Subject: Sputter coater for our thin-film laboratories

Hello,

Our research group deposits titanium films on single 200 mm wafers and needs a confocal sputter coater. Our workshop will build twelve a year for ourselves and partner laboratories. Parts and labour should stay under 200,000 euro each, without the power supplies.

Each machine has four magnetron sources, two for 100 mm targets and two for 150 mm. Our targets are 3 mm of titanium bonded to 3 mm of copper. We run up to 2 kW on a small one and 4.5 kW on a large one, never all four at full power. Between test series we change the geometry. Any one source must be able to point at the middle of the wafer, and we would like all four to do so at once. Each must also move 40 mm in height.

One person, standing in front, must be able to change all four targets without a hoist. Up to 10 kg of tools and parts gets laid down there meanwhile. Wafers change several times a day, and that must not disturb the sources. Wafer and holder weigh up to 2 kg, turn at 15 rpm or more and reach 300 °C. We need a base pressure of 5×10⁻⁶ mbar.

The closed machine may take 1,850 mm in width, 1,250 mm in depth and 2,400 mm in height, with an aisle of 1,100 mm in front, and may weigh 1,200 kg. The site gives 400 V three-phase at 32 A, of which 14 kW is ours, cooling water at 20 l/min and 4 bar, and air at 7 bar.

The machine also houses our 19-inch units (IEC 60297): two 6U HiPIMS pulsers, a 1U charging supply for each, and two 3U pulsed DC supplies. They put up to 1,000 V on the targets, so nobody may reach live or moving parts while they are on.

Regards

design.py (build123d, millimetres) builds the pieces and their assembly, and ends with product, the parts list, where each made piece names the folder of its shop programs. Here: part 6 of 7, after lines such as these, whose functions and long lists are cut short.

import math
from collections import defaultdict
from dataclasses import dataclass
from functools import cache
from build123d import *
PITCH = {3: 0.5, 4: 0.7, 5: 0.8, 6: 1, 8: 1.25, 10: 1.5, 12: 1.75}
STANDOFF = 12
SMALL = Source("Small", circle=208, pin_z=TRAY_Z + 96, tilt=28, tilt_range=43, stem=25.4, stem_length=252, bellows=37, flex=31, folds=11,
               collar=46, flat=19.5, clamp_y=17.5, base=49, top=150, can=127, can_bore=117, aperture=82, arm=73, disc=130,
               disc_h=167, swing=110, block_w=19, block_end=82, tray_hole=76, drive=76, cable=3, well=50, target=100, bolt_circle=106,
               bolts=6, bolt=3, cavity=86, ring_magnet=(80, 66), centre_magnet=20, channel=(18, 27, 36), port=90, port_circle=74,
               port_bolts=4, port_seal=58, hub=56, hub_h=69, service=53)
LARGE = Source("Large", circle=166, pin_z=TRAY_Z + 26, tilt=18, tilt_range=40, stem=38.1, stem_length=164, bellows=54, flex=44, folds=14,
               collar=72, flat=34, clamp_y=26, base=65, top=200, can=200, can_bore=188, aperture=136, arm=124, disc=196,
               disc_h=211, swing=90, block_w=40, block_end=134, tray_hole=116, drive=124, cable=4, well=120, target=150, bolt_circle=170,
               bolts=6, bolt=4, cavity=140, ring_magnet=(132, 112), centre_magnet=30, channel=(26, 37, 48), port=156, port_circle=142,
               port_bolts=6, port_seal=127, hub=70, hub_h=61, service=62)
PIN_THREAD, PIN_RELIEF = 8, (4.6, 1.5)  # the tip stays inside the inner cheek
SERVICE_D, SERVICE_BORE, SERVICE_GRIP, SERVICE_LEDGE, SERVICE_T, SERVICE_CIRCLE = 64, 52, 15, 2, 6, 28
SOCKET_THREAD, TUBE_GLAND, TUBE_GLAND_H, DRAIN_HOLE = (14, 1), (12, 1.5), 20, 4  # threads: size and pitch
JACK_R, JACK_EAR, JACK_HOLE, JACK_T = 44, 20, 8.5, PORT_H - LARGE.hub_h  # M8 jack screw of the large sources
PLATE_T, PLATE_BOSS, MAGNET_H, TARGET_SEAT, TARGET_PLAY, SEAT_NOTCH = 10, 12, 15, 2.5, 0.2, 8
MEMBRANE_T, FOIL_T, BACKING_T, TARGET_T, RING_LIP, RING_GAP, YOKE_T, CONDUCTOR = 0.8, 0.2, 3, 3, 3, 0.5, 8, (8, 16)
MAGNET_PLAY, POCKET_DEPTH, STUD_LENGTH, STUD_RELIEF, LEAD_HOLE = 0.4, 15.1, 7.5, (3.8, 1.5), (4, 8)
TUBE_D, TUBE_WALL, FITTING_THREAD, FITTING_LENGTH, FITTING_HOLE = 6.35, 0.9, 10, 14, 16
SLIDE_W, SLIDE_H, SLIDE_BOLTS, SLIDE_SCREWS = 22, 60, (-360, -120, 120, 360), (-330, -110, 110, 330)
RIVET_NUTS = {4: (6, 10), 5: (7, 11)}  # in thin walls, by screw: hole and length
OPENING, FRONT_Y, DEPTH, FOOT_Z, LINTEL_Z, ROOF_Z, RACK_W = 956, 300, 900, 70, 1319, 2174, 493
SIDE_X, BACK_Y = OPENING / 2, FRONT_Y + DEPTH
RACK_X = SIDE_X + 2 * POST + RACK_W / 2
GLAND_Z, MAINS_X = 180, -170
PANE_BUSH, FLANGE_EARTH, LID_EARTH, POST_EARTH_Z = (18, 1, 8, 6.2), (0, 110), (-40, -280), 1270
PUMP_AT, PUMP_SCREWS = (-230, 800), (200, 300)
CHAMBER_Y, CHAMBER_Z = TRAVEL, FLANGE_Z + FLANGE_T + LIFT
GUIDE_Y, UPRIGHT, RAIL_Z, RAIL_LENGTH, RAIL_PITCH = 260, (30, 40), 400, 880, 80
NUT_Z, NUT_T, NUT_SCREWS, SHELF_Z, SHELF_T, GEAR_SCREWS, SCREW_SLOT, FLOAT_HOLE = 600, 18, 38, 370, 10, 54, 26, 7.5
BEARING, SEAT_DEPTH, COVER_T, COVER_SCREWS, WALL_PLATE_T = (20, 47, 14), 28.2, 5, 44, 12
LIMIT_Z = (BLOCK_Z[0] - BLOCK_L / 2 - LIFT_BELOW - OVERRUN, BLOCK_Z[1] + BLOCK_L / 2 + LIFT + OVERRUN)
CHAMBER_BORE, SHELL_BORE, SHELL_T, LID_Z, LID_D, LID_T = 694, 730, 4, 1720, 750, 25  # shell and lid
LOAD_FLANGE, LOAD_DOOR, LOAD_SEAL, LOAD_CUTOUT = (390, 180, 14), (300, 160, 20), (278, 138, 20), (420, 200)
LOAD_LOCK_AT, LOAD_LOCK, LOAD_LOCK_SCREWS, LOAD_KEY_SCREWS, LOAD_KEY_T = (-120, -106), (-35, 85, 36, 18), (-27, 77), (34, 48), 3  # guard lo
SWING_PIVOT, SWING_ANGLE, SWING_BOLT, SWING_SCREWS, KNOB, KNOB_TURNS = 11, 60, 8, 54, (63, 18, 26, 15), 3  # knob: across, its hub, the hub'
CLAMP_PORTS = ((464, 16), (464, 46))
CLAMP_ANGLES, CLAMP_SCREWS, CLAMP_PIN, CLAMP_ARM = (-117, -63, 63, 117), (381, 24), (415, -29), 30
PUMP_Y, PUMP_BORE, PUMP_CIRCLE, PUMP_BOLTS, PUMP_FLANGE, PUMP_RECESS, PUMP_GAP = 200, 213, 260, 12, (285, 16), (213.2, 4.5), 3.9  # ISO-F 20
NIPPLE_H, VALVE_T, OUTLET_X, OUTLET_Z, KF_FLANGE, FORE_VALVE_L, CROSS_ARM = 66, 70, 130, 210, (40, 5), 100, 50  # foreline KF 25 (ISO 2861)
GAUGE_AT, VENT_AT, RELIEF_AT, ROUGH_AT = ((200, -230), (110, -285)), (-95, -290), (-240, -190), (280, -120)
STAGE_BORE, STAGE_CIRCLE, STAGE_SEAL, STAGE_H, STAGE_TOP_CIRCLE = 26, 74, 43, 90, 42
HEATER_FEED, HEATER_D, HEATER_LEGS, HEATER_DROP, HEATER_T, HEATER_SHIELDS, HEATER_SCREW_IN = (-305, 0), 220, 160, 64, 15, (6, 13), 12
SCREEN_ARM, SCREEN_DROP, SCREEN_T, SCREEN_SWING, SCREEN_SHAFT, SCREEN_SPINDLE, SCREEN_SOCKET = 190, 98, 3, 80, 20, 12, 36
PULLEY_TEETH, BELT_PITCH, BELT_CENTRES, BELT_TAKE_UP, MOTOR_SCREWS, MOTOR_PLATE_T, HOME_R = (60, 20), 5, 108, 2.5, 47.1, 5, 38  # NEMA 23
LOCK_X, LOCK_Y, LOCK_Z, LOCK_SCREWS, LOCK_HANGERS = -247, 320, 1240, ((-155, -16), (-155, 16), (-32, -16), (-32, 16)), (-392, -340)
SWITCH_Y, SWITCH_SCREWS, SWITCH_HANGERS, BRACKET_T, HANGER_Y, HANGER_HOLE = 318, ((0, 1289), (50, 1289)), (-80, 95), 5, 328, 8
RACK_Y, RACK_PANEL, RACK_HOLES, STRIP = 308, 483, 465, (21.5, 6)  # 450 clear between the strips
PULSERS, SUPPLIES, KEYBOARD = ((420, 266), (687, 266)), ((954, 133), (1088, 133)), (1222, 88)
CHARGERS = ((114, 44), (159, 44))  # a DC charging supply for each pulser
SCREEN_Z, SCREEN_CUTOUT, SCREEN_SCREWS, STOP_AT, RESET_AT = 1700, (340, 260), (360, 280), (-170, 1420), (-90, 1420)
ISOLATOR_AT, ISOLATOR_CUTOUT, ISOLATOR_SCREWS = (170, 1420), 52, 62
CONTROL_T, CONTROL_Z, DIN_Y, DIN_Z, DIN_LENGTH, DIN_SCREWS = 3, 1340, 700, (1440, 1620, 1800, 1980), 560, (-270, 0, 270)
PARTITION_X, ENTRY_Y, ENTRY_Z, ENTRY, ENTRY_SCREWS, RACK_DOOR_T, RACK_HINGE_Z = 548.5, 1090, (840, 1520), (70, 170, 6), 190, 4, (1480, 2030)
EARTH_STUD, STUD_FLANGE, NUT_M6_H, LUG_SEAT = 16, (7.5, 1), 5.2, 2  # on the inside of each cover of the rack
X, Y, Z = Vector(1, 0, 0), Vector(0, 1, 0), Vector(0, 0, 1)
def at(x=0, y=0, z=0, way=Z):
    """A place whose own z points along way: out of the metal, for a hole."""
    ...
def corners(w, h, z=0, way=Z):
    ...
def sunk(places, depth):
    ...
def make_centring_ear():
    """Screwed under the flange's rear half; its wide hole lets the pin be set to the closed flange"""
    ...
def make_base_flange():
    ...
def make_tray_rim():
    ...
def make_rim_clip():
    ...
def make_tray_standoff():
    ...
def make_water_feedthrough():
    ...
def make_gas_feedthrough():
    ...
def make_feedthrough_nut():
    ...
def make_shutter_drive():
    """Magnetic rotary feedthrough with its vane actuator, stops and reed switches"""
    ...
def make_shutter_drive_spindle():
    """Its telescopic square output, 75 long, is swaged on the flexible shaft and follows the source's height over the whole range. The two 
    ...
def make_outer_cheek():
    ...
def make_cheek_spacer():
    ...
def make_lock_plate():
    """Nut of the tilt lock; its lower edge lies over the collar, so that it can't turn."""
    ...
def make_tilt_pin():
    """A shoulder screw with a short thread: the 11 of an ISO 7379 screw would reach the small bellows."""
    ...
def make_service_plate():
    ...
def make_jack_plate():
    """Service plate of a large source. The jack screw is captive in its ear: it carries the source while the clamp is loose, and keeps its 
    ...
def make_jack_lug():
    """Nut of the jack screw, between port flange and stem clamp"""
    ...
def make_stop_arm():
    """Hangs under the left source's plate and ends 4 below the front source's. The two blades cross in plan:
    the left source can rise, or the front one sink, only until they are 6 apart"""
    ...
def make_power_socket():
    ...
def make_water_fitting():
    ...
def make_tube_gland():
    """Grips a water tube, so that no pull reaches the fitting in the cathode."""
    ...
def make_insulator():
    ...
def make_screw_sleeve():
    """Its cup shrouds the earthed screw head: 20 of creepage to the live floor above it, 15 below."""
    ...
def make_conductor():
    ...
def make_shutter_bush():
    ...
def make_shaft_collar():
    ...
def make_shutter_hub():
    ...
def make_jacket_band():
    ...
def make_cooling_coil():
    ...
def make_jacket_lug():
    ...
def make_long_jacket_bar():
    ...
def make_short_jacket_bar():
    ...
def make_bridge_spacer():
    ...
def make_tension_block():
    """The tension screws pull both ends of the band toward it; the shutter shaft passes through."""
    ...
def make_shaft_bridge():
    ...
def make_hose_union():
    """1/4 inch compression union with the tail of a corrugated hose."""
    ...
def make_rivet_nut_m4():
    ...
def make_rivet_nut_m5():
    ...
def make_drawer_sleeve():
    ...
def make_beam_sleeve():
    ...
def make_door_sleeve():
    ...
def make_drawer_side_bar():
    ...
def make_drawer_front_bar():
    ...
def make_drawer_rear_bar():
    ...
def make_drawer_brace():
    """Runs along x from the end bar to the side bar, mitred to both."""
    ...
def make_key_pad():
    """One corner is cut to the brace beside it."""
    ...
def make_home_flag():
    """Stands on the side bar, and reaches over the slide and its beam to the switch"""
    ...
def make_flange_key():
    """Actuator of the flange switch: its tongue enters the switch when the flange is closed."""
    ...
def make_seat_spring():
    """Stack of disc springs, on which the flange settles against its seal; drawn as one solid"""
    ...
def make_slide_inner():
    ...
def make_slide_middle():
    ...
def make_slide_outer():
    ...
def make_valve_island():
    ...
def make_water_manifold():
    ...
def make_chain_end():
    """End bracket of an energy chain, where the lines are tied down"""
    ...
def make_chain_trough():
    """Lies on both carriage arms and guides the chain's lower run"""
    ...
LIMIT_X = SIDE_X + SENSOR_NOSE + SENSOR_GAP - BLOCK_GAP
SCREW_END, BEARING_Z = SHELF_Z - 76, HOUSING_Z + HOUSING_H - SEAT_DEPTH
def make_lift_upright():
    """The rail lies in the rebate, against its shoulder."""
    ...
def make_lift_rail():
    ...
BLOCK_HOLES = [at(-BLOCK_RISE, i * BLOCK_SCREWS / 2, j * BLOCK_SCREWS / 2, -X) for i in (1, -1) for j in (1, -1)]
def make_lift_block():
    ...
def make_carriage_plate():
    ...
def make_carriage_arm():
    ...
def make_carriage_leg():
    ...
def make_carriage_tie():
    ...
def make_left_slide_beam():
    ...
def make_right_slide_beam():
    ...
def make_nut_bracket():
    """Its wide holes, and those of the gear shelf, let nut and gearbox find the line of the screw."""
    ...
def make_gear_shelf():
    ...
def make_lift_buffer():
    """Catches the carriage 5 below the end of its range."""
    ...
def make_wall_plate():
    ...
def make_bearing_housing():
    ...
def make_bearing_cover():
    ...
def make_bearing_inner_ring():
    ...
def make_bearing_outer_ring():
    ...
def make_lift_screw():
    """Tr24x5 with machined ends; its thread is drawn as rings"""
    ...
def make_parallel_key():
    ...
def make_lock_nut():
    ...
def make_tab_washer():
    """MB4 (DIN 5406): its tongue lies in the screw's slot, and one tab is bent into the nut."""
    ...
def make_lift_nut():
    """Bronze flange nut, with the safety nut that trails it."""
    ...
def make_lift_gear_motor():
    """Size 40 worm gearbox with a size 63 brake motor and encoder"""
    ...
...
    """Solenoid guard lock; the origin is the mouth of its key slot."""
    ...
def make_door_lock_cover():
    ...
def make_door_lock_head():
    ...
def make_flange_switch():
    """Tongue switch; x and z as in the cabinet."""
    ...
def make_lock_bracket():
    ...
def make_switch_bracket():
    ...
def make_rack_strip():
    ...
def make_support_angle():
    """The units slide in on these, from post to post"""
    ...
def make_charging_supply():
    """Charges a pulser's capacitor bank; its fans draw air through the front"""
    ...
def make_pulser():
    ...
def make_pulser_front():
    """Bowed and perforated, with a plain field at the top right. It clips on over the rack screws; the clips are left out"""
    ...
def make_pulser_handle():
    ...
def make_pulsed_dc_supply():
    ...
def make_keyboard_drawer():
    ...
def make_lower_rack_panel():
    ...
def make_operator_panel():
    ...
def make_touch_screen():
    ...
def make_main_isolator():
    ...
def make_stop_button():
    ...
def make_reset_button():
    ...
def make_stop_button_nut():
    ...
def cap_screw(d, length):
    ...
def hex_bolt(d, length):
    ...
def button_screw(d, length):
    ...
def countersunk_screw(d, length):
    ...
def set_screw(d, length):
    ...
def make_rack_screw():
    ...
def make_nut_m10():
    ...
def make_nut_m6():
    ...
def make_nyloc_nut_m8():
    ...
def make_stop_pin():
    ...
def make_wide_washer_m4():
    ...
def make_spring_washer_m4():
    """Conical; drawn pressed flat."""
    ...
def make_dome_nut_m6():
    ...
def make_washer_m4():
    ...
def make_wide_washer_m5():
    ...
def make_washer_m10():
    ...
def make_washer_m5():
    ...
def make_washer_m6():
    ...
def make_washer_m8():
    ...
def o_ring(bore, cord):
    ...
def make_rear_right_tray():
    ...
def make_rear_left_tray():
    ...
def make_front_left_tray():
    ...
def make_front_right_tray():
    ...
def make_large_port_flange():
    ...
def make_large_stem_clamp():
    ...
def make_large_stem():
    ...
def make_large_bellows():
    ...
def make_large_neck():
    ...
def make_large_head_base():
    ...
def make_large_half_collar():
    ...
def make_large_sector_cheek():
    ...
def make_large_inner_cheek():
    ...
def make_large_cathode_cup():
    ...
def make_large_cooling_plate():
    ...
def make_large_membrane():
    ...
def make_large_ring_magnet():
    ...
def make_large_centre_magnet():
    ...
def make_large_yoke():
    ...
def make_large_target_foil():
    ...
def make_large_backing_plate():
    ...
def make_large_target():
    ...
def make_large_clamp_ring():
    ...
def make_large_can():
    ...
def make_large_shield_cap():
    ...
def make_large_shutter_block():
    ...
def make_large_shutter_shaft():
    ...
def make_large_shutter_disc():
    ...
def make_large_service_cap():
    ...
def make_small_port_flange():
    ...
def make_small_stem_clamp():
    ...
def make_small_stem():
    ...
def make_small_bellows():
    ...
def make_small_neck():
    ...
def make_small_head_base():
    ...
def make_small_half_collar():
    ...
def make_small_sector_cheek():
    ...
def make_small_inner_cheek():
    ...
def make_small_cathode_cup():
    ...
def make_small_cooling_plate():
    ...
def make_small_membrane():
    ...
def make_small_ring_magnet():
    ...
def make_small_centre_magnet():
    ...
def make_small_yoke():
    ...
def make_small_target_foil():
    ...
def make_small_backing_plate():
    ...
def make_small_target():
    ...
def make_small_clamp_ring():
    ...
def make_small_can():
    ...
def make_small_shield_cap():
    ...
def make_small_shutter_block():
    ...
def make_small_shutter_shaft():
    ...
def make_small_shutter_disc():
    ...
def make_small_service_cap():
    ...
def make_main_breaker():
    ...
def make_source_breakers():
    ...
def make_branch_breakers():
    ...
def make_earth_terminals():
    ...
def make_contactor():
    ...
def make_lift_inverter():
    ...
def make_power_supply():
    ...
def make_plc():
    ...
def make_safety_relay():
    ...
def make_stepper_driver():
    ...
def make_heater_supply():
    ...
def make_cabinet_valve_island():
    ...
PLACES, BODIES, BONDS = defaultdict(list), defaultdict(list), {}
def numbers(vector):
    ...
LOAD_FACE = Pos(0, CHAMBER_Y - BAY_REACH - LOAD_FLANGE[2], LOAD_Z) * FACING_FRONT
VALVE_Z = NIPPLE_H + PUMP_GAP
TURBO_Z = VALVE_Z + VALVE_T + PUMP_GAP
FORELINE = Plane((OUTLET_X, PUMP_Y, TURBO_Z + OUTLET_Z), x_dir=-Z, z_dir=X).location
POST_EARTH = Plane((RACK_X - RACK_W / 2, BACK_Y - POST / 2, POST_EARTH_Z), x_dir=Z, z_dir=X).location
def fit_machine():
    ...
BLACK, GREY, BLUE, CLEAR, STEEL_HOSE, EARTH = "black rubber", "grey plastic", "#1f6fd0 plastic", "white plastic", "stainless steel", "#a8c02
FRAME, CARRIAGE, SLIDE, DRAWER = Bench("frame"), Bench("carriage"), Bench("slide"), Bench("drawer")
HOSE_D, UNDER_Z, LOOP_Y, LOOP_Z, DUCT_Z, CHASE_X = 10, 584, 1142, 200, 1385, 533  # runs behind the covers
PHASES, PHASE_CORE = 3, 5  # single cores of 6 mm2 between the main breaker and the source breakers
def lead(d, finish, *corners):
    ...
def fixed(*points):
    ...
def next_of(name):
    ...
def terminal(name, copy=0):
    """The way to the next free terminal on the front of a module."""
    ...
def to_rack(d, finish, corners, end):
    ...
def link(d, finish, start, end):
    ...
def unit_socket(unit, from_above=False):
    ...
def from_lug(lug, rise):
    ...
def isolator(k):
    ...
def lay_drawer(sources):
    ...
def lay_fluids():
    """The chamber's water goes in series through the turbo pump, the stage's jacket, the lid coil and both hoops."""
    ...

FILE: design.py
def lay_cabinet():
    def along_front(d, finish, corners, end):
        k, last = next_of("front"), corners[-1][1]
        y, z = FRONT_Y + 46 + 9 * (k % 3), DUCT_Z + 11 * (k // 3)
        to_rack(d, finish, [*corners, *fixed((last.X, y, z), (CHASE_X, y, z))], end)

    def over_lid(d, finish, corners, end):
        k, last = next_of("lid"), corners[-1][1]
        y, z = CHAMBER_Y - 340 - 12 * (k % 4), LID_Z + 235 + 14 * (k // 4)
        to_rack(d, finish, [*corners, *fixed((last.X, last.Y, z), (min(last.X, 200), y, z), (CHASE_X, y, z))], end)

    gland_x, y, z = LOCK_X - 181, LOCK_Y + 20, LOCK_Z - 3
    along_front(10, GREY, fixed((gland_x, y, z), (gland_x - 34, y, z), (gland_x - 34, y + 34, z + 66), (-290, y + 40, z + 66)), terminal("Safety relay"))
    along_front(5, GREY, fixed((78, SWITCH_Y + 13, 1282), (125, SWITCH_Y + 13, 1282), (150, SWITCH_Y + 36, 1300)), terminal("Safety relay", 1))
    lock, x = FRAME.on(frame=LOAD_FACE * Pos(0, LOAD_LOCK_AT[1], LOAD_LOCK[3] / 2)), -(LOAD_FLANGE[0] + LOAD_CUTOUT[0]) / 4
    along_front(6, GREY, [lock.spot(LOAD_LOCK_AT[0] + LOAD_LOCK[0] - 10, 0, 0), lock.spot(x, 0, 0), lock.spot(x, 0, -55), lock.spot(x - 50, -50, -62)], terminal("Safety relay"))
    for angle in CLAMP_ANGLES:
        clamp = FRAME.on(frame=Pos(0, CHAMBER_Y, CHAMBER_Z) * Rot(0, 0, angle))
        runs = [(6, BLUE, [clamp.spot(x, -4, z + 2), clamp.spot(x, -30, z / 2 + 32), clamp.spot(378 + z / 2, -50, 62)], "Cabinet valve island") for x, z in CLAMP_PORTS]
        for d, finish, corners, name in (*runs, (3, GREY, [clamp.spot(450, 19, 55), clamp.spot(450, 36, 55), clamp.spot(390, 44, 55)], "PLC")):
            if angle < 0:
                along_front(d, finish, corners, terminal(name))
            else:
                k = next_of("rear")
                x, y, z = corners[1][1].X, BACK_Y - 32, CHAMBER_Z - 70 - 22 * k
                sag = fixed((x, y, CHAMBER_Z), (x + 20, y, z + 30), (120 + x / 3, y, z - 40), (SIDE_X - 70, y, z), (SIDE_X - 20, y - 28, z), (CHASE_X, y - 28, z))
                to_rack(d, finish, [*corners[:2], *sag], terminal(name))

    for k, d in enumerate((9, 6, 6)):  # lift motor, its brake and its encoder
        x, y, z = SIDE_X - 185 + 25 * k, CHAMBER_Y + 140, SHELF_Z - 40
        to_rack(d, GREY, fixed((x, y, z), (x, y + 190 - 14 * k, z), (CHASE_X, y + 190 - 14 * k, z)), terminal("Lift inverter"))
    for k, z in enumerate(LIMIT_Z):
        x, y = LIMIT_X + 8, CHAMBER_Y - GUIDE_Y + UPRIGHT[1] / 2 + 6
        to_rack(4, GREY, fixed((x, y, z), (CHASE_X, y, z)), terminal("PLC"))

    lid = FRAME.on(frame=Pos(0, CHAMBER_Y, LID_Z + LID_T))
    for x in (-10, 10):  # stepper and its encoder
        over_lid(6, BLACK, [lid.spot(x, -BELT_CENTRES - 28.4, STAGE_H - 45), lid.spot(x, -BELT_CENTRES - 70, STAGE_H - 45)], terminal("Stepper driver"))
    over_lid(3, GREY, [lid.spot(0, -HOME_R, STAGE_H - 30), lid.spot(0, -HOME_R, STAGE_H - 48), lid.spot(90, -HOME_R - 20, STAGE_H - 48)], terminal("PLC"))
    for d, place, high in (*((6, p, 125) for p in GAUGE_AT), (4, VENT_AT, 70), (4, ROUGH_AT, 130), (3, (SCREEN_ARM, 0), SCREEN_DRIVE_H)):
        over_lid(d, GREY, [lid.spot(*place, high)], terminal("PLC"))
    over_lid(5, EARTH, from_lug(lid.on(frame=at(*LID_EARTH)), 60)[:2], terminal("Earth terminals"))
    x, y = HEATER_FEED
    over_lid(10, BLACK, [lid.spot(x, y, 40)], terminal("Heater supply"))
    lead(6, CLEAR, lid.spot(x, y, -42), lid.spot(x, y, 8 - LID_T - HEATER_DROP), lid.spot(-HEATER_D / 2, y, 8 - LID_T - HEATER_DROP))
    for y in (-10, 10):
        over_lid(4, BLUE, [lid.spot(SCREEN_ARM + 42, y, 110), lid.spot(SCREEN_ARM + 62, y, 110)], terminal("Cabinet valve island"))
    for d, finish, x, name in ((6, BLUE, -350, "Cabinet valve island"), (6, BLUE, -420, "Cabinet valve island"), (3, GREY, -385, "PLC")):
        over_lid(d, finish, [lid.spot(x, PUMP_Y, VALVE_Z + VALVE_T / 2 + 31.5)], terminal(name))
    for d, x, name in ((8, -20, "Branch breakers"), (5, 20, "PLC")):
        z = TURBO_Z + OUTLET_Z - x
        to_rack(d, BLACK, [lid.spot(x, PUMP_Y - 125, z), lid.spot(x, PUMP_Y - 280, z), lid.spot(CHASE_X, PUMP_Y - 280, z)], terminal(name))
    fore = lid.on(frame=FORELINE)
    to_rack(4, GREY, [fore.spot(0, 90, FORE_VALVE_L / 2), fore.spot(0, 115, FORE_VALVE_L / 2), fore.spot(120, 115, FORE_VALVE_L / 2), fore.spot(120, 115, CHASE_X - OUTLET_X)], terminal("PLC"))
    to_rack(4, GREY, [fore.spot(0, 0, FORE_VALVE_L + 2 * CROSS_ARM + 80), fore.spot(0, 0, CHASE_X - OUTLET_X)], terminal("PLC"))
    x, y = PUMP_AT
    to_rack(9, BLACK, fixed((x, y + 200, 258), (x, y + 270, 258), (x + 150, y + 270, 135), (CHASE_X, y + 270, 135)), terminal("Contactor", 2))

    def off_front(d, x, z, deep, name):
        last, end = Vector(RACK_X + x, RACK_Y + deep + 55, z), terminal(name)
        lead(d, GREY, *fixed((last.X, RACK_Y + deep, z), tuple(last), (last.X, last.Y, z + 90), (end[0][1].X + 40, last.Y + 60, z + 90)), *end)

    for d, x, z, deep, name in ((5, *STOP_AT, 43, "Safety relay"), (4, *RESET_AT, 43, "Safety relay"), (6, -60, SCREEN_Z - 80, 48, "PLC"), (6, 60, SCREEN_Z - 80, 48, "Power supply")):
        off_front(d, x, z, deep, name)
    link(4, BLACK, unit_socket(KEYBOARD, True), fixed((RACK_X + 130, RACK_Y + 200, SCREEN_Z), (RACK_X + 130, RACK_Y + 48, SCREEN_Z)))
    x, line_in = RACK_X + MAINS_X, isolator(-1)
    lead(17, BLACK, *fixed((x, BACK_Y + 60, GLAND_Z), (x, BACK_Y - 200, GLAND_Z), (x, BACK_Y - 200, CONTROL_Z + 10)), *line_in)
    link(14, BLACK, isolator(1), terminal("Main breaker"))
    link(5, EARTH, fixed((RACK_X + ISOLATOR_AT[0] + 15, RACK_Y + 300, ISOLATOR_AT[1] - 15), (RACK_X + ISOLATOR_AT[0] + 15, RACK_Y + 68, ISOLATOR_AT[1] - 15)), terminal("Earth terminals"))
    lead(5, EARTH, *from_lug(FRAME.on(frame=POST_EARTH), 200), *terminal("Earth terminals"))
    for cover, rise in (("Operator panel", 340), ("Lower rack panel", 760), ("Service panel", 120), ("Rack side panel", 110), ("Roof", 640), ("Rack door", 70)):
        way, end = from_lug(BONDS[cover], rise), terminal("Earth terminals")
        last = way[-1][1]
        if cover == "Rack door":  # a hanging loop beside the hinges
            way += fixed((last.X - 30, last.Y, last.Z - 200), (last.X - 110, last.Y, last.Z - 200))
        elif last.Z < CONTROL_Z:
            way += fixed((last.X, last.Y, CONTROL_Z + 40))
        lead(5, EARTH, *way, *end)
    for unit in CHARGERS + SUPPLIES:
        link(9, BLACK, terminal("Source breakers"), unit_socket(unit, True))
    for charger, pulser in zip(CHARGERS, PULSERS):
        link(8, BLACK, unit_socket(charger), unit_socket(pulser))
        link(7, BLACK, terminal("Branch breakers"), unit_socket(pulser, True))
    for unit in CHARGERS + PULSERS + SUPPLIES:
        link(5, GREY, terminal("PLC"), unit_socket(unit, True))
        link(4, GREY, terminal("Safety relay", 1), unit_socket(unit, True))
    for source, load in ((("Main breaker",), ("Contactor",)), (("Contactor",), ("Contactor", 1)), (("Contactor", 1), ("Source breakers",))):
        for _ in range(PHASES):
            link(PHASE_CORE, BLACK, terminal(*source), terminal(*load))
    for d, source, loads in ((9, ("Main breaker",), (("Branch breakers",),)), (9, ("Contactor", 1), (("Branch breakers",),)),
                             (6, ("Branch breakers",), (("Power supply",), ("Lift inverter",), ("Heater supply",), ("Contactor", 2))),
                             (3, ("Power supply",), (("PLC",), ("Safety relay",), ("Safety relay", 1))), (3, ("Safety relay",), (("Contactor",), ("Contactor", 1), ("Stepper driver",), ("Lift inverter",))),
                             (3, ("PLC",), (("Lift inverter",), ("Stepper driver",), ("Heater supply",), ("Cabinet valve island",), ("Contactor", 2), ("Safety relay",), ("Safety relay", 1)))):
        for load in loads:
            link(d, BLACK, terminal(*source), terminal(*load))


def lay_cables(sources):
    lay_drawer(sources)
    lay_fluids()
    lay_cabinet()


def copies(name, piece):
    return [place * piece for place in PLACES[name]]


if __name__ == "__main__":
    sources = fit_machine()
    lay_cables(sources)
    assembly = Compound(children=[
        *copies("Hinge post", make_hinge_post()),  # Hinge post
        *copies("Side rail", make_side_rail()),  # Side rail
        *copies("Roof rail", make_roof_rail()),  # Roof rail
        *copies("Rear right post", make_rear_right_post()),  # Rear right post
        *copies("Lift upright", make_lift_upright()),  # Lift upright
        *copies("Gear shelf", make_gear_shelf()),  # Gear shelf
        *copies("Wall plate", make_wall_plate()),  # Wall plate
        *copies("Cross rail", make_cross_rail()),  # Cross rail
        *copies("Lintel", make_lintel()),  # Lintel
        *copies("Front left post", make_front_left_post()),  # Front left post
        *copies("Rear left post", make_rear_left_post()),  # Rear left post
        *copies("Chamber beam", make_chamber_beam()),  # Chamber beam
        *copies("Beam sleeve", make_beam_sleeve()),  # Beam sleeve
        *copies("Floor plate", make_floor_plate()),  # Floor plate
        *copies("Rack front post", make_rack_front_post()),  # Rack front post
        *copies("Rack rear post", make_rack_rear_post()),  # Rack rear post
        *copies("Partition", make_partition()),  # Partition
        *copies("Rack rail", make_rack_rail()),  # Rack rail
        *copies("Front corner post", make_front_corner_post()),  # Front corner post
        *copies("Rear corner post", make_rear_corner_post()),  # Rear corner post
        *copies("Rack strip", make_rack_strip()),  # Rack strip
        *copies("Support angle", make_support_angle()),  # Support angle
        *copies("Door tab", make_door_tab()),  # Door tab
        *copies("Foot plate", make_foot_plate()),  # Foot plate
        *copies("Levelling foot", make_levelling_foot()),  # Levelling foot
        *copies("Lift rail", make_lift_rail()),  # Lift rail
        *copies("Lift block", make_lift_block()),  # Lift block
        *copies("Cap screw M8x25", cap_screw(8, 25)),  # Cap screw M8x25
        *copies("Lift buffer", make_lift_buffer()),  # Lift buffer
        *copies("Limit switch", make_limit_switch()),  # Limit switch
        *copies("Cap screw M4x20", cap_screw(4, 20)),  # Cap screw M4x20
        *copies("Bearing housing", make_bearing_housing()),  # Bearing housing
        *copies("Bearing outer ring", make_bearing_outer_ring()),  # Bearing outer ring
        *copies("Bearing inner ring", make_bearing_inner_ring()),  # Bearing inner ring
        *copies("Lift screw", make_lift_screw()),  # Lift screw
        *copies("Lift nut", make_lift_nut()),  # Lift nut
        *copies("Tab washer", make_tab_washer()),  # Tab washer
        *copies("Lock nut", make_lock_nut()),  # Lock nut
        *copies("Bearing cover", make_bearing_cover()),  # Bearing cover
        *copies("Cap screw M4x12", cap_screw(4, 12)),  # Cap screw M4x12
        *copies("Parallel key", make_parallel_key()),  # Parallel key
        *copies("Cap screw M8x70", cap_screw(8, 70)),  # Cap screw M8x70
        *copies("Lift gear motor", make_lift_gear_motor()),  # Lift gear motor
        *copies("Gear motor output", make_gear_motor_output()),  # Gear motor output
        *copies("Washer M6", make_washer_m6()),  # Washer M6
        *copies("Cap screw M6x20", cap_screw(6, 20)),  # Cap screw M6x20
        *copies("Carriage plate", make_carriage_plate()),  # Carriage plate
        *copies("Nut bracket", make_nut_bracket()),  # Nut bracket
        *copies("Carriage arm", make_carriage_arm()),  # Carriage arm
        *copies("Carriage tie", make_carriage_tie()),  # Carriage tie
        *copies("Carriage leg", make_carriage_leg()),  # Carriage leg
        *copies("Right slide beam", make_right_slide_beam()),  # Right slide beam
        *copies("Left slide beam", make_left_slide_beam()),  # Left slide beam
        *copies("Chain trough", make_chain_trough()),  # Chain trough
        *copies("Chain end", make_chain_end()),  # Chain end
        *copies("Button screw M5x8", button_screw(5, 8)),  # Button screw M5x8
        *copies("Cap screw M6x30", cap_screw(6, 30)),  # Cap screw M6x30
        *copies("Backing pump", make_backing_pump()),  # Backing pump
        *copies("Washer M8", make_washer_m8()),  # Washer M8
        *copies("Cap screw M8x20", cap_screw(8, 20)),  # Cap screw M8x20
        *copies("Chamber ring", make_chamber_ring()),  # Chamber ring
        *copies("Chamber shell", make_chamber_shell()),  # Chamber shell
        *copies("Chamber lug", make_chamber_lug()),  # Chamber lug
        *copies("Centring lug", make_centring_lug()),  # Centring lug
        *copies("Cooling hoop", make_cooling_hoop()),  # Cooling hoop
        *copies("Tube union", make_tube_union()),  # Tube union
        *copies("Bay cheek", make_bay_cheek()),  # Bay cheek
        *copies("Bay plate", make_bay_plate()),  # Bay plate
        *copies("Pocket end", make_pocket_end()),  # Pocket end
        *copies("Loading flange", make_loading_flange()),  # Loading flange
        *copies("Chamber lid", make_chamber_lid()),  # Chamber lid
        *copies("Lid coil", make_lid_coil()),  # Lid coil
        *copies("Pump nipple", make_pump_nipple()),  # Pump nipple
        *copies("O-ring 723x7", o_ring(723, 7)),  # O-ring 723x7
        *copies("Centring ring", make_centring_ring()),  # Centring ring
        *copies("Gate valve", make_gate_valve()),  # Gate valve
        *copies("Washer M10", make_washer_m10()),  # Washer M10
        *copies("Hex bolt M10x35", hex_bolt(10, 35)),  # Hex bolt M10x35
        *copies("O-ring 40x3", o_ring(40, 3)),  # O-ring 40x3
        *copies("Stage feedthrough", make_stage_feedthrough()),  # Stage feedthrough
        *copies("Stage spindle", make_stage_spindle()),  # Stage spindle
        *copies("Baffle spacer", make_baffle_spacer()),  # Baffle spacer
        *copies("Pump baffle", make_pump_baffle()),  # Pump baffle
        *copies("Cap screw M6x40", cap_screw(6, 40)),  # Cap screw M6x40
        *copies("Substrate heater", make_substrate_heater()),  # Substrate heater
        *copies("Cap screw M6x60", cap_screw(6, 60)),  # Cap screw M6x60
        *copies("Platen", make_platen()),  # Platen
        *copies("Platen hub", make_platen_hub()),  # Platen hub
        *copies("Cradle", make_cradle()),  # Cradle
        *copies("Countersunk screw M5x16", countersunk_screw(5, 16)),  # Countersunk screw M5x16
        *copies("Set screw M6x6", set_screw(6, 6)),  # Set screw M6x6
        *copies("Wafer ring", make_wafer_ring()),  # Wafer ring
        *copies("Carrier handle", make_carrier_handle()),  # Carrier handle
        *copies("Wafer", make_wafer()),  # Wafer
        *copies("Screen drive", make_screen_drive()),  # Screen drive
        *copies("Screen spindle", make_screen_spindle()),  # Screen spindle
        *copies("Screen shaft", make_screen_shaft()),  # Screen shaft
        *copies("Substrate shutter", make_substrate_shutter()),  # Substrate shutter
        *copies("Set screw M5x12", set_screw(5, 12)),  # Set screw M5x12
        *copies("O-ring 27x3", o_ring(27, 3)),  # O-ring 27x3
        *copies("Vacuum gauge", make_vacuum_gauge()),  # Vacuum gauge
        *copies("Feedthrough nut", make_feedthrough_nut()),  # Feedthrough nut
        *copies("Heater feedthrough", make_heater_feedthrough()),  # Heater feedthrough
        *copies("Vent valve", make_vent_valve()),  # Vent valve
        *copies("Relief valve", make_relief_valve()),  # Relief valve
        *copies("Roughing valve", make_roughing_valve()),  # Roughing valve
        *copies("Earth lug", make_earth_lug()),  # Earth lug
        *copies("Button screw M6x8", button_screw(6, 8)),  # Button screw M6x8
        *copies("Stage motor", make_stage_motor()),  # Stage motor
        *copies("Stage motor rotor", make_stage_motor_rotor()),  # Stage motor rotor
        *copies("Motor plate", make_motor_plate()),  # Motor plate
        *copies("Washer M4", make_washer_m4()),  # Washer M4
        *copies("Home sensor", make_home_sensor()),  # Home sensor
        *copies("Stage pulley", make_stage_pulley()),  # Stage pulley
        *copies("Button screw M4x8", button_screw(4, 8)),  # Button screw M4x8
        *copies("Stage belt", make_stage_belt()),  # Stage belt
        *copies("Motor pulley", make_motor_pulley()),  # Motor pulley
        *copies("Set screw M4x5", set_screw(4, 5)),  # Set screw M4x5
        *copies("Hex bolt M10x65", hex_bolt(10, 65)),  # Hex bolt M10x65
        *copies("Nut M10", make_nut_m10()),  # Nut M10
        *copies("Turbo pump", make_turbo_pump()),  # Turbo pump
        *copies("Foreline valve", make_foreline_valve()),  # Foreline valve
        *copies("Foreline cross", make_foreline_cross()),  # Foreline cross
        *copies("Foreline gauge", make_foreline_gauge()),  # Foreline gauge
        *copies("Loading switch", make_loading_switch()),  # Loading switch
        *copies("Cap screw M4x25", cap_screw(4, 25)),  # Cap screw M4x25
        *copies("Loading door", make_loading_door()),  # Loading door
        *copies("Door seal", make_door_seal()),  # Door seal
        *copies("O-ring 55x3", o_ring(55, 3)),  # O-ring 55x3
        *copies("Viewport", make_viewport()),  # Viewport
        *copies("Viewport glass", make_viewport_glass()),  # Viewport glass
        *copies("Cap screw M6x25", cap_screw(6, 25)),  # Cap screw M6x25
        *copies("Loading key", make_loading_key()),  # Loading key
        *copies("Latch fork", make_latch_fork()),  # Latch fork
        *copies("Swing bolt base", make_swing_bolt_base()),  # Swing bolt base
        *copies("Swing bolt", make_swing_bolt()),  # Swing bolt
        *copies("Star knob", make_star_knob()),  # Star knob
        *copies("Hinge pad", make_hinge_pad()),  # Hinge pad
        *copies("Hinge door leaf", make_hinge_door_leaf()),  # Hinge door leaf
        *copies("Hinge fixed leaf", make_hinge_fixed_leaf()),  # Hinge fixed leaf
        *copies("Countersunk screw M6x12", countersunk_screw(6, 12)),  # Countersunk screw M6x12
        *copies("Countersunk screw M6x30", countersunk_screw(6, 30)),  # Countersunk screw M6x30
        *copies("Latch base", make_latch_base()),  # Latch base
        *copies("Latch lever", make_latch_lever()),  # Latch lever
        *copies("Clamp frame", make_clamp_frame()),  # Clamp frame
        *copies("Clamp cylinder", make_clamp_cylinder()),  # Clamp cylinder
        *copies("Clamp arm", make_clamp_arm()),  # Clamp arm
        *copies("Clamp pad", make_clamp_pad()),  # Clamp pad
        *copies("Lock bracket", make_lock_bracket()),  # Lock bracket
        *copies("Wide washer M5", make_wide_washer_m5()),  # Wide washer M5
        *copies("Button screw M5x12", button_screw(5, 12)),  # Button screw M5x12
        *copies("Switch bracket", make_switch_bracket()),  # Switch bracket
        *copies("Door lock", make_door_lock()),  # Door lock
        *copies("Door lock cover", make_door_lock_cover()),  # Door lock cover
        *copies("Door lock head", make_door_lock_head()),  # Door lock head
        *copies("Cap screw M5x45", cap_screw(5, 45)),  # Cap screw M5x45
        *copies("Flange switch", make_flange_switch()),  # Flange switch
        *copies("Cap screw M4x30", cap_screw(4, 30)),  # Cap screw M4x30
        *copies("Slide outer", make_slide_outer()),  # Slide outer
        *copies("Slide middle", make_slide_middle()),  # Slide middle
        *copies("Slide inner", make_slide_inner()),  # Slide inner
        *copies("Cap screw M6x10", cap_screw(6, 10)),  # Cap screw M6x10
        *copies("Rivet nut M4", make_rivet_nut_m4()),  # Rivet nut M4
        *copies("Home switch", make_home_switch()),  # Home switch
        *copies("Drawer front bar", make_drawer_front_bar()),  # Drawer front bar
        *copies("Drawer side bar", make_drawer_side_bar()),  # Drawer side bar
        *copies("Drawer sleeve", make_drawer_sleeve()),  # Drawer sleeve
        *copies("Drawer rear bar", make_drawer_rear_bar()),  # Drawer rear bar
        *copies("Drawer brace", make_drawer_brace()),  # Drawer brace
        *copies("Key pad", make_key_pad()),  # Key pad
        *copies("Home flag", make_home_flag()),  # Home flag
        *copies("Rivet nut M5", make_rivet_nut_m5()),  # Rivet nut M5
        *copies("Hex bolt M8x35", hex_bolt(8, 35)),  # Hex bolt M8x35
        *copies("Flange key", make_flange_key()),  # Flange key
        *copies("Washer M5", make_washer_m5()),  # Washer M5
        *copies("Hex bolt M5x20", hex_bolt(5, 20)),  # Hex bolt M5x20
        *copies("Hex bolt M5x16", hex_bolt(5, 16)),  # Hex bolt M5x16
        *copies("Valve island", make_valve_island()),  # Valve island
        *copies("Cap screw M5x20", cap_screw(5, 20)),  # Cap screw M5x20
        *copies("Water manifold", make_water_manifold()),  # Water manifold
        *copies("Seat spring", make_seat_spring()),  # Seat spring
        *copies("Base flange", make_base_flange()),  # Base flange
        *copies("Hex bolt M6x20", hex_bolt(6, 20)),  # Hex bolt M6x20
        *copies("Centring ear", make_centring_ear()),  # Centring ear
        *copies("Centring pin", make_centring_pin()),  # Centring pin
        *copies("Hex bolt M10x25", hex_bolt(10, 25)),  # Hex bolt M10x25
        *copies("Tray standoff", make_tray_standoff()),  # Tray standoff
        *copies("Hex bolt M8x80", hex_bolt(8, 80)),  # Hex bolt M8x80
        *copies("Rear right tray", make_rear_right_tray()),  # Rear right tray
        *copies("Tray rim", make_tray_rim()),  # Tray rim
        *copies("Rear left tray", make_rear_left_tray()),  # Rear left tray
        *copies("Front left tray", make_front_left_tray()),  # Front left tray
        *copies("Front right tray", make_front_right_tray()),  # Front right tray
        *copies("Hex bolt M6x10", hex_bolt(6, 10)),  # Hex bolt M6x10
        *copies("Rim clip", make_rim_clip()),  # Rim clip
        *copies("Gas feedthrough", make_gas_feedthrough()),  # Gas feedthrough
        *copies("Water feedthrough", make_water_feedthrough()),  # Water feedthrough
        *copies("O-ring 124x3", o_ring(124, 3)),  # O-ring 124x3
        *copies("Large port flange", make_large_port_flange()),  # Large port flange
        *copies("O-ring 37x3", o_ring(37, 3)),  # O-ring 37x3
        *copies("Jack lug", make_jack_lug()),  # Jack lug
        *copies("Large stem clamp", make_large_stem_clamp()),  # Large stem clamp
        *copies("Cap screw M5x30", cap_screw(5, 30)),  # Cap screw M5x30
        *copies("O-ring 20x3", o_ring(20, 3)),  # O-ring 20x3
        *copies("Shutter drive", make_shutter_drive()),  # Shutter drive

        *copies("Shutter drive spindle", make_shutter_drive_spindle()),  # Shutter drive spindle
        *copies("Cap screw M4x16", cap_screw(4, 16)),  # Cap screw M4x16
        *copies("Large stem", make_large_stem()),  # Large stem
        *copies("Large bellows", make_large_bellows()),  # Large bellows
        *copies("Large neck", make_large_neck()),  # Large neck
        *copies("Large head base", make_large_head_base()),  # Large head base
        *copies("Large half collar", make_large_half_collar()),  # Large half collar
        *copies("Large sector cheek", make_large_sector_cheek()),  # Large sector cheek
        *copies("Cheek spacer", make_cheek_spacer()),  # Cheek spacer
        *copies("Outer cheek", make_outer_cheek()),  # Outer cheek
        *copies("Tilt pin", make_tilt_pin()),  # Tilt pin
        *copies("Lock plate", make_lock_plate()),  # Lock plate
        *copies("Hex bolt M6x25", hex_bolt(6, 25)),  # Hex bolt M6x25
        *copies("Large inner cheek", make_large_inner_cheek()),  # Large inner cheek
        *copies("O-ring 70x3", o_ring(70, 3)),  # O-ring 70x3
        *copies("Insulator", make_insulator()),  # Insulator
        *copies("Large cathode cup", make_large_cathode_cup()),  # Large cathode cup
        *copies("Screw sleeve", make_screw_sleeve()),  # Screw sleeve
        *copies("Wide washer M4", make_wide_washer_m4()),  # Wide washer M4
        *copies("Spring washer M4", make_spring_washer_m4()),  # Spring washer M4
        *copies("Cap screw M4x35", cap_screw(4, 35)),  # Cap screw M4x35
        *copies("O-ring 144x3", o_ring(144, 3)),  # O-ring 144x3
        *copies("Large cooling plate", make_large_cooling_plate()),  # Large cooling plate
        *copies("Large membrane", make_large_membrane()),  # Large membrane
        *copies("Water fitting", make_water_fitting()),  # Water fitting
        *copies("Large ring magnet", make_large_ring_magnet()),  # Large ring magnet
        *copies("Large centre magnet", make_large_centre_magnet()),  # Large centre magnet
        *copies("Large yoke", make_large_yoke()),  # Large yoke
        *copies("Conductor", make_conductor()),  # Conductor
        *copies("Large target foil", make_large_target_foil()),  # Large target foil
        *copies("Large backing plate", make_large_backing_plate()),  # Large backing plate
        *copies("Large target", make_large_target()),  # Large target
        *copies("Large clamp ring", make_large_clamp_ring()),  # Large clamp ring
        *copies("Countersunk screw M4x16", countersunk_screw(4, 16)),  # Countersunk screw M4x16
        *copies("Large can", make_large_can()),  # Large can
        *copies("Cap screw M4x8", cap_screw(4, 8)),  # Cap screw M4x8
        *copies("Large shield cap", make_large_shield_cap()),  # Large shield cap
        *copies("Cap screw M3x8", cap_screw(3, 8)),  # Cap screw M3x8
        *copies("Large shutter block", make_large_shutter_block()),  # Large shutter block
        *copies("Shutter bush", make_shutter_bush()),  # Shutter bush
        *copies("Stop pin", make_stop_pin()),  # Stop pin
        *copies("Jacket band", make_jacket_band()),  # Jacket band
        *copies("Cooling coil", make_cooling_coil()),  # Cooling coil
        *copies("Jacket lug", make_jacket_lug()),  # Jacket lug
        *copies("Long jacket bar", make_long_jacket_bar()),  # Long jacket bar
        *copies("Cap screw M5x12", cap_screw(5, 12)),  # Cap screw M5x12
        *copies("Short jacket bar", make_short_jacket_bar()),  # Short jacket bar
        *copies("Hose union", make_hose_union()),  # Hose union
        *copies("Tension block", make_tension_block()),  # Tension block
        *copies("Bridge spacer", make_bridge_spacer()),  # Bridge spacer
        *copies("Shaft bridge", make_shaft_bridge()),  # Shaft bridge
        *copies("Cap screw M3x20", cap_screw(3, 20)),  # Cap screw M3x20
        *copies("Large shutter shaft", make_large_shutter_shaft()),  # Large shutter shaft
        *copies("Shaft collar", make_shaft_collar()),  # Shaft collar
        *copies("Set screw M4x16", set_screw(4, 16)),  # Set screw M4x16
        *copies("Set screw M3x3", set_screw(3, 3)),  # Set screw M3x3
        *copies("Shutter hub", make_shutter_hub()),  # Shutter hub
        *copies("Large shutter disc", make_large_shutter_disc()),  # Large shutter disc
        *copies("Set screw M3x4", set_screw(3, 4)),  # Set screw M3x4
        *copies("Large service cap", make_large_service_cap()),  # Large service cap
        *copies("Set screw M5x8", set_screw(5, 8)),  # Set screw M5x8
        *copies("Jack plate", make_jack_plate()),  # Jack plate
        *copies("Power socket", make_power_socket()),  # Power socket
        *copies("Tube gland", make_tube_gland()),  # Tube gland
        *copies("Hex bolt M8x140", hex_bolt(8, 140)),  # Hex bolt M8x140
        *copies("Nyloc nut M8", make_nyloc_nut_m8()),  # Nyloc nut M8
        *copies("Cap screw M3x12", cap_screw(3, 12)),  # Cap screw M3x12
        *copies("Small port flange", make_small_port_flange()),  # Small port flange
        *copies("O-ring 25x3", o_ring(25, 3)),  # O-ring 25x3
        *copies("Small stem clamp", make_small_stem_clamp()),  # Small stem clamp
        *copies("Small stem", make_small_stem()),  # Small stem
        *copies("Small bellows", make_small_bellows()),  # Small bellows
        *copies("Small neck", make_small_neck()),  # Small neck
        *copies("Small head base", make_small_head_base()),  # Small head base
        *copies("Small half collar", make_small_half_collar()),  # Small half collar
        *copies("Small sector cheek", make_small_sector_cheek()),  # Small sector cheek
        *copies("Small inner cheek", make_small_inner_cheek()),  # Small inner cheek
        *copies("Small cathode cup", make_small_cathode_cup()),  # Small cathode cup
        *copies("O-ring 90x3", o_ring(90, 3)),  # O-ring 90x3
        *copies("Small cooling plate", make_small_cooling_plate()),  # Small cooling plate
        *copies("Small membrane", make_small_membrane()),  # Small membrane
        *copies("Small ring magnet", make_small_ring_magnet()),  # Small ring magnet
        *copies("Small centre magnet", make_small_centre_magnet()),  # Small centre magnet
        *copies("Small yoke", make_small_yoke()),  # Small yoke
        *copies("Small target foil", make_small_target_foil()),  # Small target foil
        *copies("Small backing plate", make_small_backing_plate()),  # Small backing plate
        *copies("Small target", make_small_target()),  # Small target
        *copies("Small clamp ring", make_small_clamp_ring()),  # Small clamp ring
        *copies("Countersunk screw M3x16", countersunk_screw(3, 16)),  # Countersunk screw M3x16
        *copies("Small can", make_small_can()),  # Small can
        *copies("Small shield cap", make_small_shield_cap()),  # Small shield cap
        *copies("Small shutter block", make_small_shutter_block()),  # Small shutter block
        *copies("Small shutter shaft", make_small_shutter_shaft()),  # Small shutter shaft
        *copies("Small shutter disc", make_small_shutter_disc()),  # Small shutter disc
        *copies("Small service cap", make_small_service_cap()),  # Small service cap
        *copies("Service plate", make_service_plate()),  # Service plate
        *copies("Stop arm", make_stop_arm()),  # Stop arm
        *copies("Cap screw M3x25", cap_screw(3, 25)),  # Cap screw M3x25
        *copies("Earth stud", make_earth_stud()),  # Earth stud
        *copies("Door earth stud", make_earth_stud()),  # Door earth stud
        *copies("Cable entry", make_cable_entry()),  # Cable entry
        *copies("Charging supply", make_charging_supply()),  # Charging supply
        *copies("Pulser", make_pulser()),  # Pulser
        *copies("Rack screw", make_rack_screw()),  # Rack screw
        *copies("Pulser front", make_pulser_front()),  # Pulser front
        *copies("Pulser handle", make_pulser_handle()),  # Pulser handle
        *copies("Pulsed DC supply", make_pulsed_dc_supply()),  # Pulsed DC supply
        *copies("Keyboard drawer", make_keyboard_drawer()),  # Keyboard drawer
        *copies("Lower rack panel", make_lower_rack_panel()),  # Lower rack panel
        *copies("Operator panel", make_operator_panel()),  # Operator panel
        *copies("Touch screen", make_touch_screen()),  # Touch screen
        *copies("Main isolator", make_main_isolator()),  # Main isolator
        *copies("Stop button", make_stop_button()),  # Stop button
        *copies("Stop button nut", make_stop_button_nut()),  # Stop button nut
        *copies("Reset button", make_reset_button()),  # Reset button
        *copies("Control panel", make_control_panel()),  # Control panel
        *copies("DIN rail", make_din_rail()),  # DIN rail
        *copies("Button screw M4x6", button_screw(4, 6)),  # Button screw M4x6
        *copies("Main breaker", make_main_breaker()),  # Main breaker
        *copies("Source breakers", make_source_breakers()),  # Source breakers
        *copies("Branch breakers", make_branch_breakers()),  # Branch breakers
        *copies("Earth terminals", make_earth_terminals()),  # Earth terminals
        *copies("Contactor", make_contactor()),  # Contactor
        *copies("Lift inverter", make_lift_inverter()),  # Lift inverter
        *copies("Power supply", make_power_supply()),  # Power supply
        *copies("PLC", make_plc()),  # PLC
        *copies("Safety relay", make_safety_relay()),  # Safety relay
        *copies("Stepper driver", make_stepper_driver()),  # Stepper driver
        *copies("Heater supply", make_heater_supply()),  # Heater supply
        *copies("Cabinet valve island", make_cabinet_valve_island()),  # Cabinet valve island
        *copies("Button screw M5x10", button_screw(5, 10)),  # Button screw M5x10
        *copies("Service panel", make_service_panel()),  # Service panel
        *copies("Mains gland", make_mains_gland()),  # Mains gland
        *copies("Rack door", make_rack_door()),  # Rack door
        *copies("Countersunk screw M6x16", countersunk_screw(6, 16)),  # Countersunk screw M6x16
        *copies("Nut M6", make_nut_m6()),  # Nut M6
        *copies("Hinge stile", make_hinge_stile()),  # Hinge stile
        *copies("Door rail", make_door_rail()),  # Door rail
        *copies("Handle stile", make_handle_stile()),  # Handle stile
        *copies("Door sleeve", make_door_sleeve()),  # Door sleeve
        *copies("Key block", make_key_block()),  # Key block
        *copies("Door pane", make_door_pane()),  # Door pane
        *copies("Pane bush", make_pane_bush()),  # Pane bush
        *copies("Button screw M6x12", button_screw(6, 12)),  # Button screw M6x12
        *copies("Dome nut M6", make_dome_nut_m6()),  # Dome nut M6
        *copies("Door handle", make_door_handle()),  # Door handle
        *copies("Button screw M6x30", button_screw(6, 30)),  # Button screw M6x30
        *copies("Door key", make_door_key()),  # Door key
        *copies("Button screw M4x10", button_screw(4, 10)),  # Button screw M4x10
        *copies("Upper front panel", make_upper_front_panel()),  # Upper front panel
        *copies("Button screw M6x55", button_screw(6, 55)),  # Button screw M6x55
        *copies("Fluid panel", make_fluid_panel()),  # Fluid panel
        *copies("Water valve", make_water_valve()),  # Water valve
        *copies("Water return", make_water_return()),  # Water return
        *copies("Air unit", make_air_unit()),  # Air unit
        *copies("Gas valve", make_gas_valve()),  # Gas valve
        *copies("Gas flow controller", make_gas_flow_controller()),  # Gas flow controller
        *copies("Pane spacer", make_pane_spacer()),  # Pane spacer
        *copies("Upper side panel", make_upper_side_panel()),  # Upper side panel
        *copies("Side pane", make_side_pane()),  # Side pane
        *copies("Button screw M6x45", button_screw(6, 45)),  # Button screw M6x45
        *copies("Rear panel", make_rear_panel()),  # Rear panel
        *copies("Rack side panel", make_rack_side_panel()),  # Rack side panel
        *copies("Roof", make_roof()),  # Roof
    ])

    STAINLESS, STEEL, SHEET, ALUMINIUM = "stainless steel 304", "mild steel S235", "steel DC01", "aluminium 6061-T6"
    BRIGHT, BLASTED, PAINT = "stainless steel", "aluminium", "#d3d6d2 paint"
    pieces = {}

    def made(material, finish, *names, **more):
        pieces.update({name: {"folder": name.lower().replace(" ", "_"), "material": material, "finish": finish, **more} for name in names})

    def both(*names):
        return [f"{s.name} {name}" for name in names for s in (SMALL, LARGE)]

    def bought(what, finish, grams, *names, **more):
        pieces.update({name: {"bought": what, "finish": finish, "grams": grams, **more} for name in names})

    def thread(male, d, places, length, pitch=None):
        return [{"male": male, "d": d, "pitch": pitch or PITCH[d], "from": numbers(p.position), "to": numbers(end.position)} for p, end in zip(places, sunk(places, length))]

    made(STAINLESS, BRIGHT, "Base flange", "Rear right tray", "Rear left tray", "Front left tray", "Front right tray", "Tray rim", "Rim clip", "Outer cheek", "Cheek spacer", "Lock plate",
         "Shutter hub", "Jacket lug", "Long jacket bar", "Short jacket bar", "Bridge spacer", "Tension block", "Shaft bridge", "Shaft collar", "Pane bush", "Chamber ring", "Chamber shell",
         "Chamber lid", "Chamber lug", "Bay plate", "Bay cheek", "Pocket end", "Loading flange", "Cooling hoop", "Lid coil", "Platen", "Platen hub", "Cradle", "Wafer ring", "Carrier handle", "Screen shaft", "Substrate shutter", "Pane spacer",
         "Pump baffle", "Baffle spacer", "Centring lug", "Latch fork",
         *both("port flange", "stem clamp", "stem", "neck", "half collar", "inner cheek", "sector cheek", "head base", "clamp ring", "shield cap", "shutter block", "shutter shaft"))
    made(STAINLESS, BLASTED, "Jacket band", *both("shutter disc"))
    made(ALUMINIUM, "aluminium", "Service plate", "Jack plate", "Motor plate", "Loading door", "Hinge pad", *both("can", "cathode cup", "service cap"))
    made("copper", "copper", "Cooling coil", *both("cooling plate", "membrane"))
    made("copper", "copper", "Conductor", threads=thread(True, 5, [at(z=STUD_LENGTH)], STUD_LENGTH - STUD_RELIEF[1]))
    made(STEEL, "nickel", *both("yoke"), threads=thread(False, 5, [at(z=YOKE_T)], YOKE_T))
    made(STEEL, "nickel", "Jack lug", threads=thread(False, 8, [at(0, JACK_R, JACK_T)], JACK_T))
    made(STEEL, "nickel", "Centring ear", "Centring pin", "Stop arm")
    made(STAINLESS, BRIGHT, "Tilt pin", threads=thread(True, 6, [at(z=-PIN_RELIEF[1])], PIN_THREAD - PIN_RELIEF[1]))
    made(ALUMINIUM, PAINT, "Rack door")
    made("PPSU", "#d9c08a plastic", "Insulator", "Screw sleeve")
    made(STEEL, PAINT, "Drawer side bar", "Drawer front bar", "Drawer rear bar", "Drawer brace", "Drawer sleeve", "Beam sleeve", "Door sleeve", "Key pad", "Home flag", "Lift upright", "Carriage plate", "Carriage arm", "Carriage leg",
         "Carriage tie", "Left slide beam", "Right slide beam", "Nut bracket", "Gear shelf", "Wall plate", "Front left post", "Hinge post", "Rear left post", "Rear right post",
         "Rack front post", "Rack rear post", "Front corner post", "Rear corner post", "Cross rail", "Lintel", "Rack rail", "Side rail", "Roof rail", "Chamber beam", "Foot plate",
         "Floor plate", "Rack strip", "Hinge stile", "Handle stile", "Door rail", "Door tab", "Key block", "Lock bracket", "Switch bracket", "Control panel", "Support angle", "Chain trough")
    made(SHEET, PAINT, "Upper front panel", "Upper side panel", "Rack side panel", "Roof", "Lower rack panel", "Operator panel", "Service panel", "Partition")
    made(SHEET, "#3a3d3c paint", "Rear panel", "Fluid panel")
    made(STEEL, "blackened steel", "Bearing housing", "Bearing cover")
    made("PC", "clear", "Door pane", "Side pane")

    for s, weights in ((SMALL, (45, 106, 180, 35, 210, 1.6)), (LARGE, (110, 239, 430, 80, 474, 3.5))):
        bought(f"formed bellows 316L, {s.bellows} mm, weld cuffs {s.stem} mm, for a bend of {s.tilt_range} degrees", BRIGHT, weights[0], f"{s.name} bellows", material="stainless steel 316", flexible=True)
        bonded = f"titanium sputter target {s.target} x {TARGET_T}, diffusion-bonded to a copper backing plate of {BACKING_T} mm"
        bought(bonded, "steel", weights[1], f"{s.name} target", material="titanium grade 2")
        bought(bonded, "copper", weights[4], f"{s.name} backing plate", material="copper")
        bought(f"graphite heat-transfer foil {s.target} x {FOIL_T}, vacuum grade", "dark grey", weights[5], f"{s.name} target foil", material="graphite")
        bought(f"NdFeB N42SH (150 C) ring magnet {s.ring_magnet[0]} x {s.ring_magnet[1]} x {MAGNET_H}, north up", "nickel", weights[2], f"{s.name} ring magnet")
        bought(f"NdFeB N42SH (150 C) disc magnet {s.centre_magnet} x {MAGNET_H}, south up", "nickel", weights[3], f"{s.name} centre magnet")
    bolt_thread = thread(True, 25, [at(z=-20)], 22, 1.5)
    bought("vented standoff M6 x 12, male and female", BRIGHT, 8, "Tray standoff", material=STAINLESS, threads=thread(True, 6, [at()], 8) + thread(False, 6, [at(z=STANDOFF)], 9))
    bought("dual water feedthrough, 1 inch bolt, with 1/4 inch hose unions", BRIGHT, 260, "Water feedthrough", material=STAINLESS, threads=bolt_thread)
    bought("gas feedthrough, 1 inch bolt, 1/4 inch tube", BRIGHT, 200, "Gas feedthrough", material=STAINLESS, threads=bolt_thread)
    bought("vacuum gauge 24 V 2 W on a 1 inch bolt port", "#2d5d9f paint", 650, "Vacuum gauge", threads=bolt_thread)
    bought("vent valve 24 V 3 W, normally shut, with filter, on a 1 inch bolt port", BRIGHT, 350, "Vent valve", threads=bolt_thread)
    bought("power and thermocouple feedthrough 30 A, 1 inch bolt", BRIGHT, 240, "Heater feedthrough", material=STAINLESS, threads=bolt_thread)
    bought("cable gland M25 x 1.5 with strain relief", "nickel", 60, "Mains gland", threads=thread(True, 25, [at()], 13, 1.5))
    bought("relief valve, opens at 30 mbar, on a 1 inch bolt port", BRIGHT, 300, "Relief valve", threads=bolt_thread)
    bought("roughing angle valve KF 25, 24 V 10 W, normally shut, on a 1 inch bolt port", "aluminium", 1100, "Roughing valve", threads=bolt_thread)
    bought("foreline valve KF 25, 24 V 10 W, normally shut, with clamp ring", "aluminium", 1000, "Foreline valve")
    bought("cross KF 25 with clamp rings", BRIGHT, 450, "Foreline cross", material=STAINLESS)
    bought("Pirani gauge KF 25, 24 V 1 W, with clamp ring", "#2d5d9f paint", 200, "Foreline gauge")
    bought("half nipple ISO-F 200", BRIGHT, 4200, "Pump nipple", material=STAINLESS)
    bought("centring ring ISO 200 with FKM O-ring and outer ring", "aluminium", 120, "Centring ring")
    viewport = "bolt-on viewport, 46 mm clear, borosilicate glass"
    bought(viewport, BRIGHT, 480, "Viewport")
    bought(viewport, "clear", 30, "Viewport glass")
    bought("O-ring 245 x 3", "black rubber", 10, "Door seal", material="rubber FKM")
    latch = "quarter-turn wedge latch with key lock and friction spring"
    bought(latch, BRIGHT, 60, "Latch base")
    bought(latch, "black paint", 70, "Latch lever")
    swing_bolt = "swing-bolt closure M8 with friction spring, and captive star knob 63 mm with a bronze nut and thrust face"
    bought(swing_bolt, BRIGHT, 75, "Swing bolt base")
    bought(swing_bolt, BRIGHT, 22, "Swing bolt", threads=thread(True, SWING_BOLT, [at(z=KNOB_SEAT + KNOB_THREAD + KNOB_RISE)], KNOB_THREAD + 2 * KNOB_RISE))
    bought(swing_bolt, "black plastic", 70, "Star knob", threads=thread(False, SWING_BOLT, [at(z=KNOB_THREAD)], KNOB_THREAD))
    stud_thread = thread(True, 6, [at(z=EARTH_STUD)], EARTH_STUD - STUD_FLANGE[1])
    bought("weld stud M6 x 16, ISO 13918 PT, copper-plated steel", "copper", 4, "Earth stud", material=STEEL, threads=stud_thread)
    bought("weld stud M6 x 16, ISO 13918 PT, AlMg3", "aluminium", 1.4, "Door earth stud", material="aluminium 5052-H32", threads=stud_thread)
    bought("compression union 10 mm with hose tail", BRIGHT, 55, "Tube union", material="stainless steel 316")
    bought("end bracket of an energy chain 58 x 22, bend radius 95", "black plastic", 40, "Chain end")
    bought("cable entry frame with split inserts", "grey plastic", 150, "Cable entry", threads=thread(False, 4, entry_screws(), ENTRY[2]))
    for name, what, grams in (("Water valve", "water inlet valve 24 V 8 W, normally shut, with strainer and pressure reducer, 3 bar", 1500),
                              ("Water return", "water return block with check valve, drain cock and flow switch 24 V", 1100),
                              ("Air unit", "air service unit: lockable shut-off, filter regulator 6 bar, and monitored two-channel soft-start dump valve 24 V 4 W", 1400),
                              ("Gas valve", "diaphragm shut-off valve 24 V 3 W, normally shut, cleaned for oxygen", 450), ("Gas flow controller", "mass flow controller 100 sccm, 24 V", 750)):
        bought(what, "aluminium", grams, name, threads=thread(False, 5, unit_screws(), 12))
    bought("earth ring lug M6, 6 mm2, with toothed lock washer", "tin", 4, "Earth lug", material="copper")
    bought("feedthrough nut M25 x 1.5", BRIGHT, 30, "Feedthrough nut", material=STAINLESS, threads=thread(False, 25, [at(z=10)], 10, 1.5))
    shutter_drive = "pneumatic vane rotary actuator 1 N m at 6 bar on a magnetic feedthrough, with telescopic square output of 60 mm travel, stops and two reed position sensors"
    bought(shutter_drive, "aluminium", 520, "Shutter drive")
    bought(shutter_drive, BRIGHT, 60, "Shutter drive spindle")
    screen_drive = "pneumatic vane rotary actuator 4 N m at 6 bar on a rotary feedthrough with a 12 mm shaft, with shock absorbers and two reed position sensors"
    bought(screen_drive, "aluminium", 1500, "Screen drive")
    bought(screen_drive, BRIGHT, 170, "Screen spindle")
    pieces["Stop pin"] = {"bought": "ISO2338 4x16", "finish": BRIGHT, "material": STAINLESS}
    bought("HN coaxial socket 5 kV with a screw terminal, and its plug", "nickel", 60, "Power socket", threads=thread(True, SOCKET_THREAD[0], [at()], SERVICE_T, SOCKET_THREAD[1]))
    bought("cable gland M12 x 1.5, grips 3 to 6.5 mm", "nickel", 12, "Tube gland", threads=thread(True, TUBE_GLAND[0], [at()], SERVICE_T, TUBE_GLAND[1]))
    bought("all-metal push-in water fitting for 6 mm PFA tube, M10 x 1 with FKM sealing ring", "nickel", 14, "Water fitting", threads=thread(True, FITTING_THREAD, [at()], 6, 1))
    for screw, grams in ((4, 1.2), (5, 1.6)):
        bought(f"blind rivet nut M{screw}, flush head", "zinc steel", grams, f"Rivet nut M{screw}", threads=thread(False, screw, [at()], RIVET_NUTS[screw][1]))
    bought("heavy washer M5, DIN 7349, 5.3 x 15 x 2", BRIGHT, 2.4, "Wide washer M5", material=STAINLESS)
    bought("heavy washer M4, DIN 7349, 4.3 x 12 x 1.6", BRIGHT, 1.2, "Wide washer M4", material=STAINLESS)
    bought("conical spring washer M4, DIN 6796", BRIGHT, 0.4, "Spring washer M4", material="stainless spring steel 301")
    bought("PEEK flanged bush 8 x 10 x 20", "#b9a98a plastic", 1, "Shutter bush")
    bought("compression union 1/4 inch with hose tail", BRIGHT, 40, "Hose union", material="stainless steel 316")
    bought("actuator tongue for the flange switch", "black plastic", 70, "Flange key")
    bought("disc spring stack 24 x 8.4 x 16", "steel", 35, "Seat spring", material="spring steel")
    slide = "telescopic ball slide 840 mm, three members, 300 kg a pair, locks in and out"
    bought(slide, "zinc steel", 2200, "Slide inner", threads=thread(False, 8, [at(0, y, 0, -X) for y in SLIDE_BOLTS], 10))
    bought(slide, "zinc steel", 2300, "Slide middle")
    bought(slide, "zinc steel", 2900, "Slide outer", threads=thread(False, 6, [at(SLIDE_W, y, 0, X) for y in SLIDE_SCREWS], 6))
    bought("valve island 24 V 4 W, four 5/2 valves with restrictors", "dark grey plastic", 650, "Valve island")
    bought("water manifold, six circuits with flow switches", "brass", 1400, "Water manifold")
    guide = "profile rail size 30, 880 mm, with two blocks"
    bought(guide, "steel", 3900, "Lift rail")
    bought(guide, "steel", 880, "Lift block", threads=thread(False, 8, BLOCK_HOLES, 12))
    lead_screw = "lead screw Tr24x5 with machined ends, bronze flange nut and safety nut"
    bought(lead_screw, "steel", 2900, "Lift screw", threads=thread(True, 20, [at(z=BEARING_Z + 2 * BEARING[2] + 12)], 13, 1))
    bought(lead_screw, "bronze", 620, "Lift nut", threads=thread(False, 6, corners(NUT_SCREWS, NUT_SCREWS), 12))
    bought("rubber buffer 30 x 30, M8 stud", "black rubber", 40, "Lift buffer", threads=thread(True, 8, [at()], SHELF_T))
    bought("bearing lock nut KM4", "steel", 19, "Lock nut", threads=thread(False, 20, [at(z=6)], 6, 1))
    bought("tab washer MB4", "steel", 4, "Tab washer")
    bought("parallel key 6 x 6 x 40", "steel", 11, "Parallel key")
    bearing = "angular-contact ball bearing 7204 B, 20 x 47 x 14, in a back-to-back pair"
    bought(bearing, "steel", 40, "Bearing inner ring")
    bought(bearing, "steel", 70, "Bearing outer ring")
    gear_motor = "worm gear motor 10:1, three-phase induction, 400 V 250 W 1400 rpm, with 4 N m brake and encoder"
    bought(gear_motor, "#4a6c8c paint", 8500, "Lift gear motor", threads=thread(False, 6, corners(GEAR_SCREWS, GEAR_SCREWS), 13))
    bought(gear_motor, "steel", 600, "Gear motor output")
    bought("inductive limit switch 24 V, 4 mm range", "black plastic", 25, "Limit switch")
    bought("inductive position switch 24 V, 1 mm range, repeats within 0.05 mm", "black plastic", 25, "Home switch")
    bought("solenoid guard lock 24 V 5 W, two channels, locks by spring and holds 1000 N", "yellow plastic", 180, "Loading switch")
    bought("angled actuator key for the guard lock", BRIGHT, 35, "Loading key")
    toggle = "pneumatic toggle clamp, 32 mm cylinder, with adjustable sprung pad and reed position sensors"
    bought(toggle, "zinc steel", 260, "Clamp frame")
    bought(toggle, "#b3192b paint", 240, "Clamp cylinder")
    bought(toggle, "zinc steel", 40, "Clamp arm")
    bought(toggle, "white plastic", 0.3, "Clamp pad", material="TPU")
    bought("throttling gate valve ISO-F 200, pneumatic, locks shut without air", BRIGHT, 18000, "Gate valve", threads=thread(False, 10, VALVE_THREADS, 16))
    bought("turbo pump 800 l/s ISO-F 200 with controller and water-cooling jacket, 230 V 400 W", "aluminium", 19000, "Turbo pump")
    bought("dry scroll pump 15 m3/h, 230 V 400 W", "#b3b6b8 paint", 25000, "Backing pump")
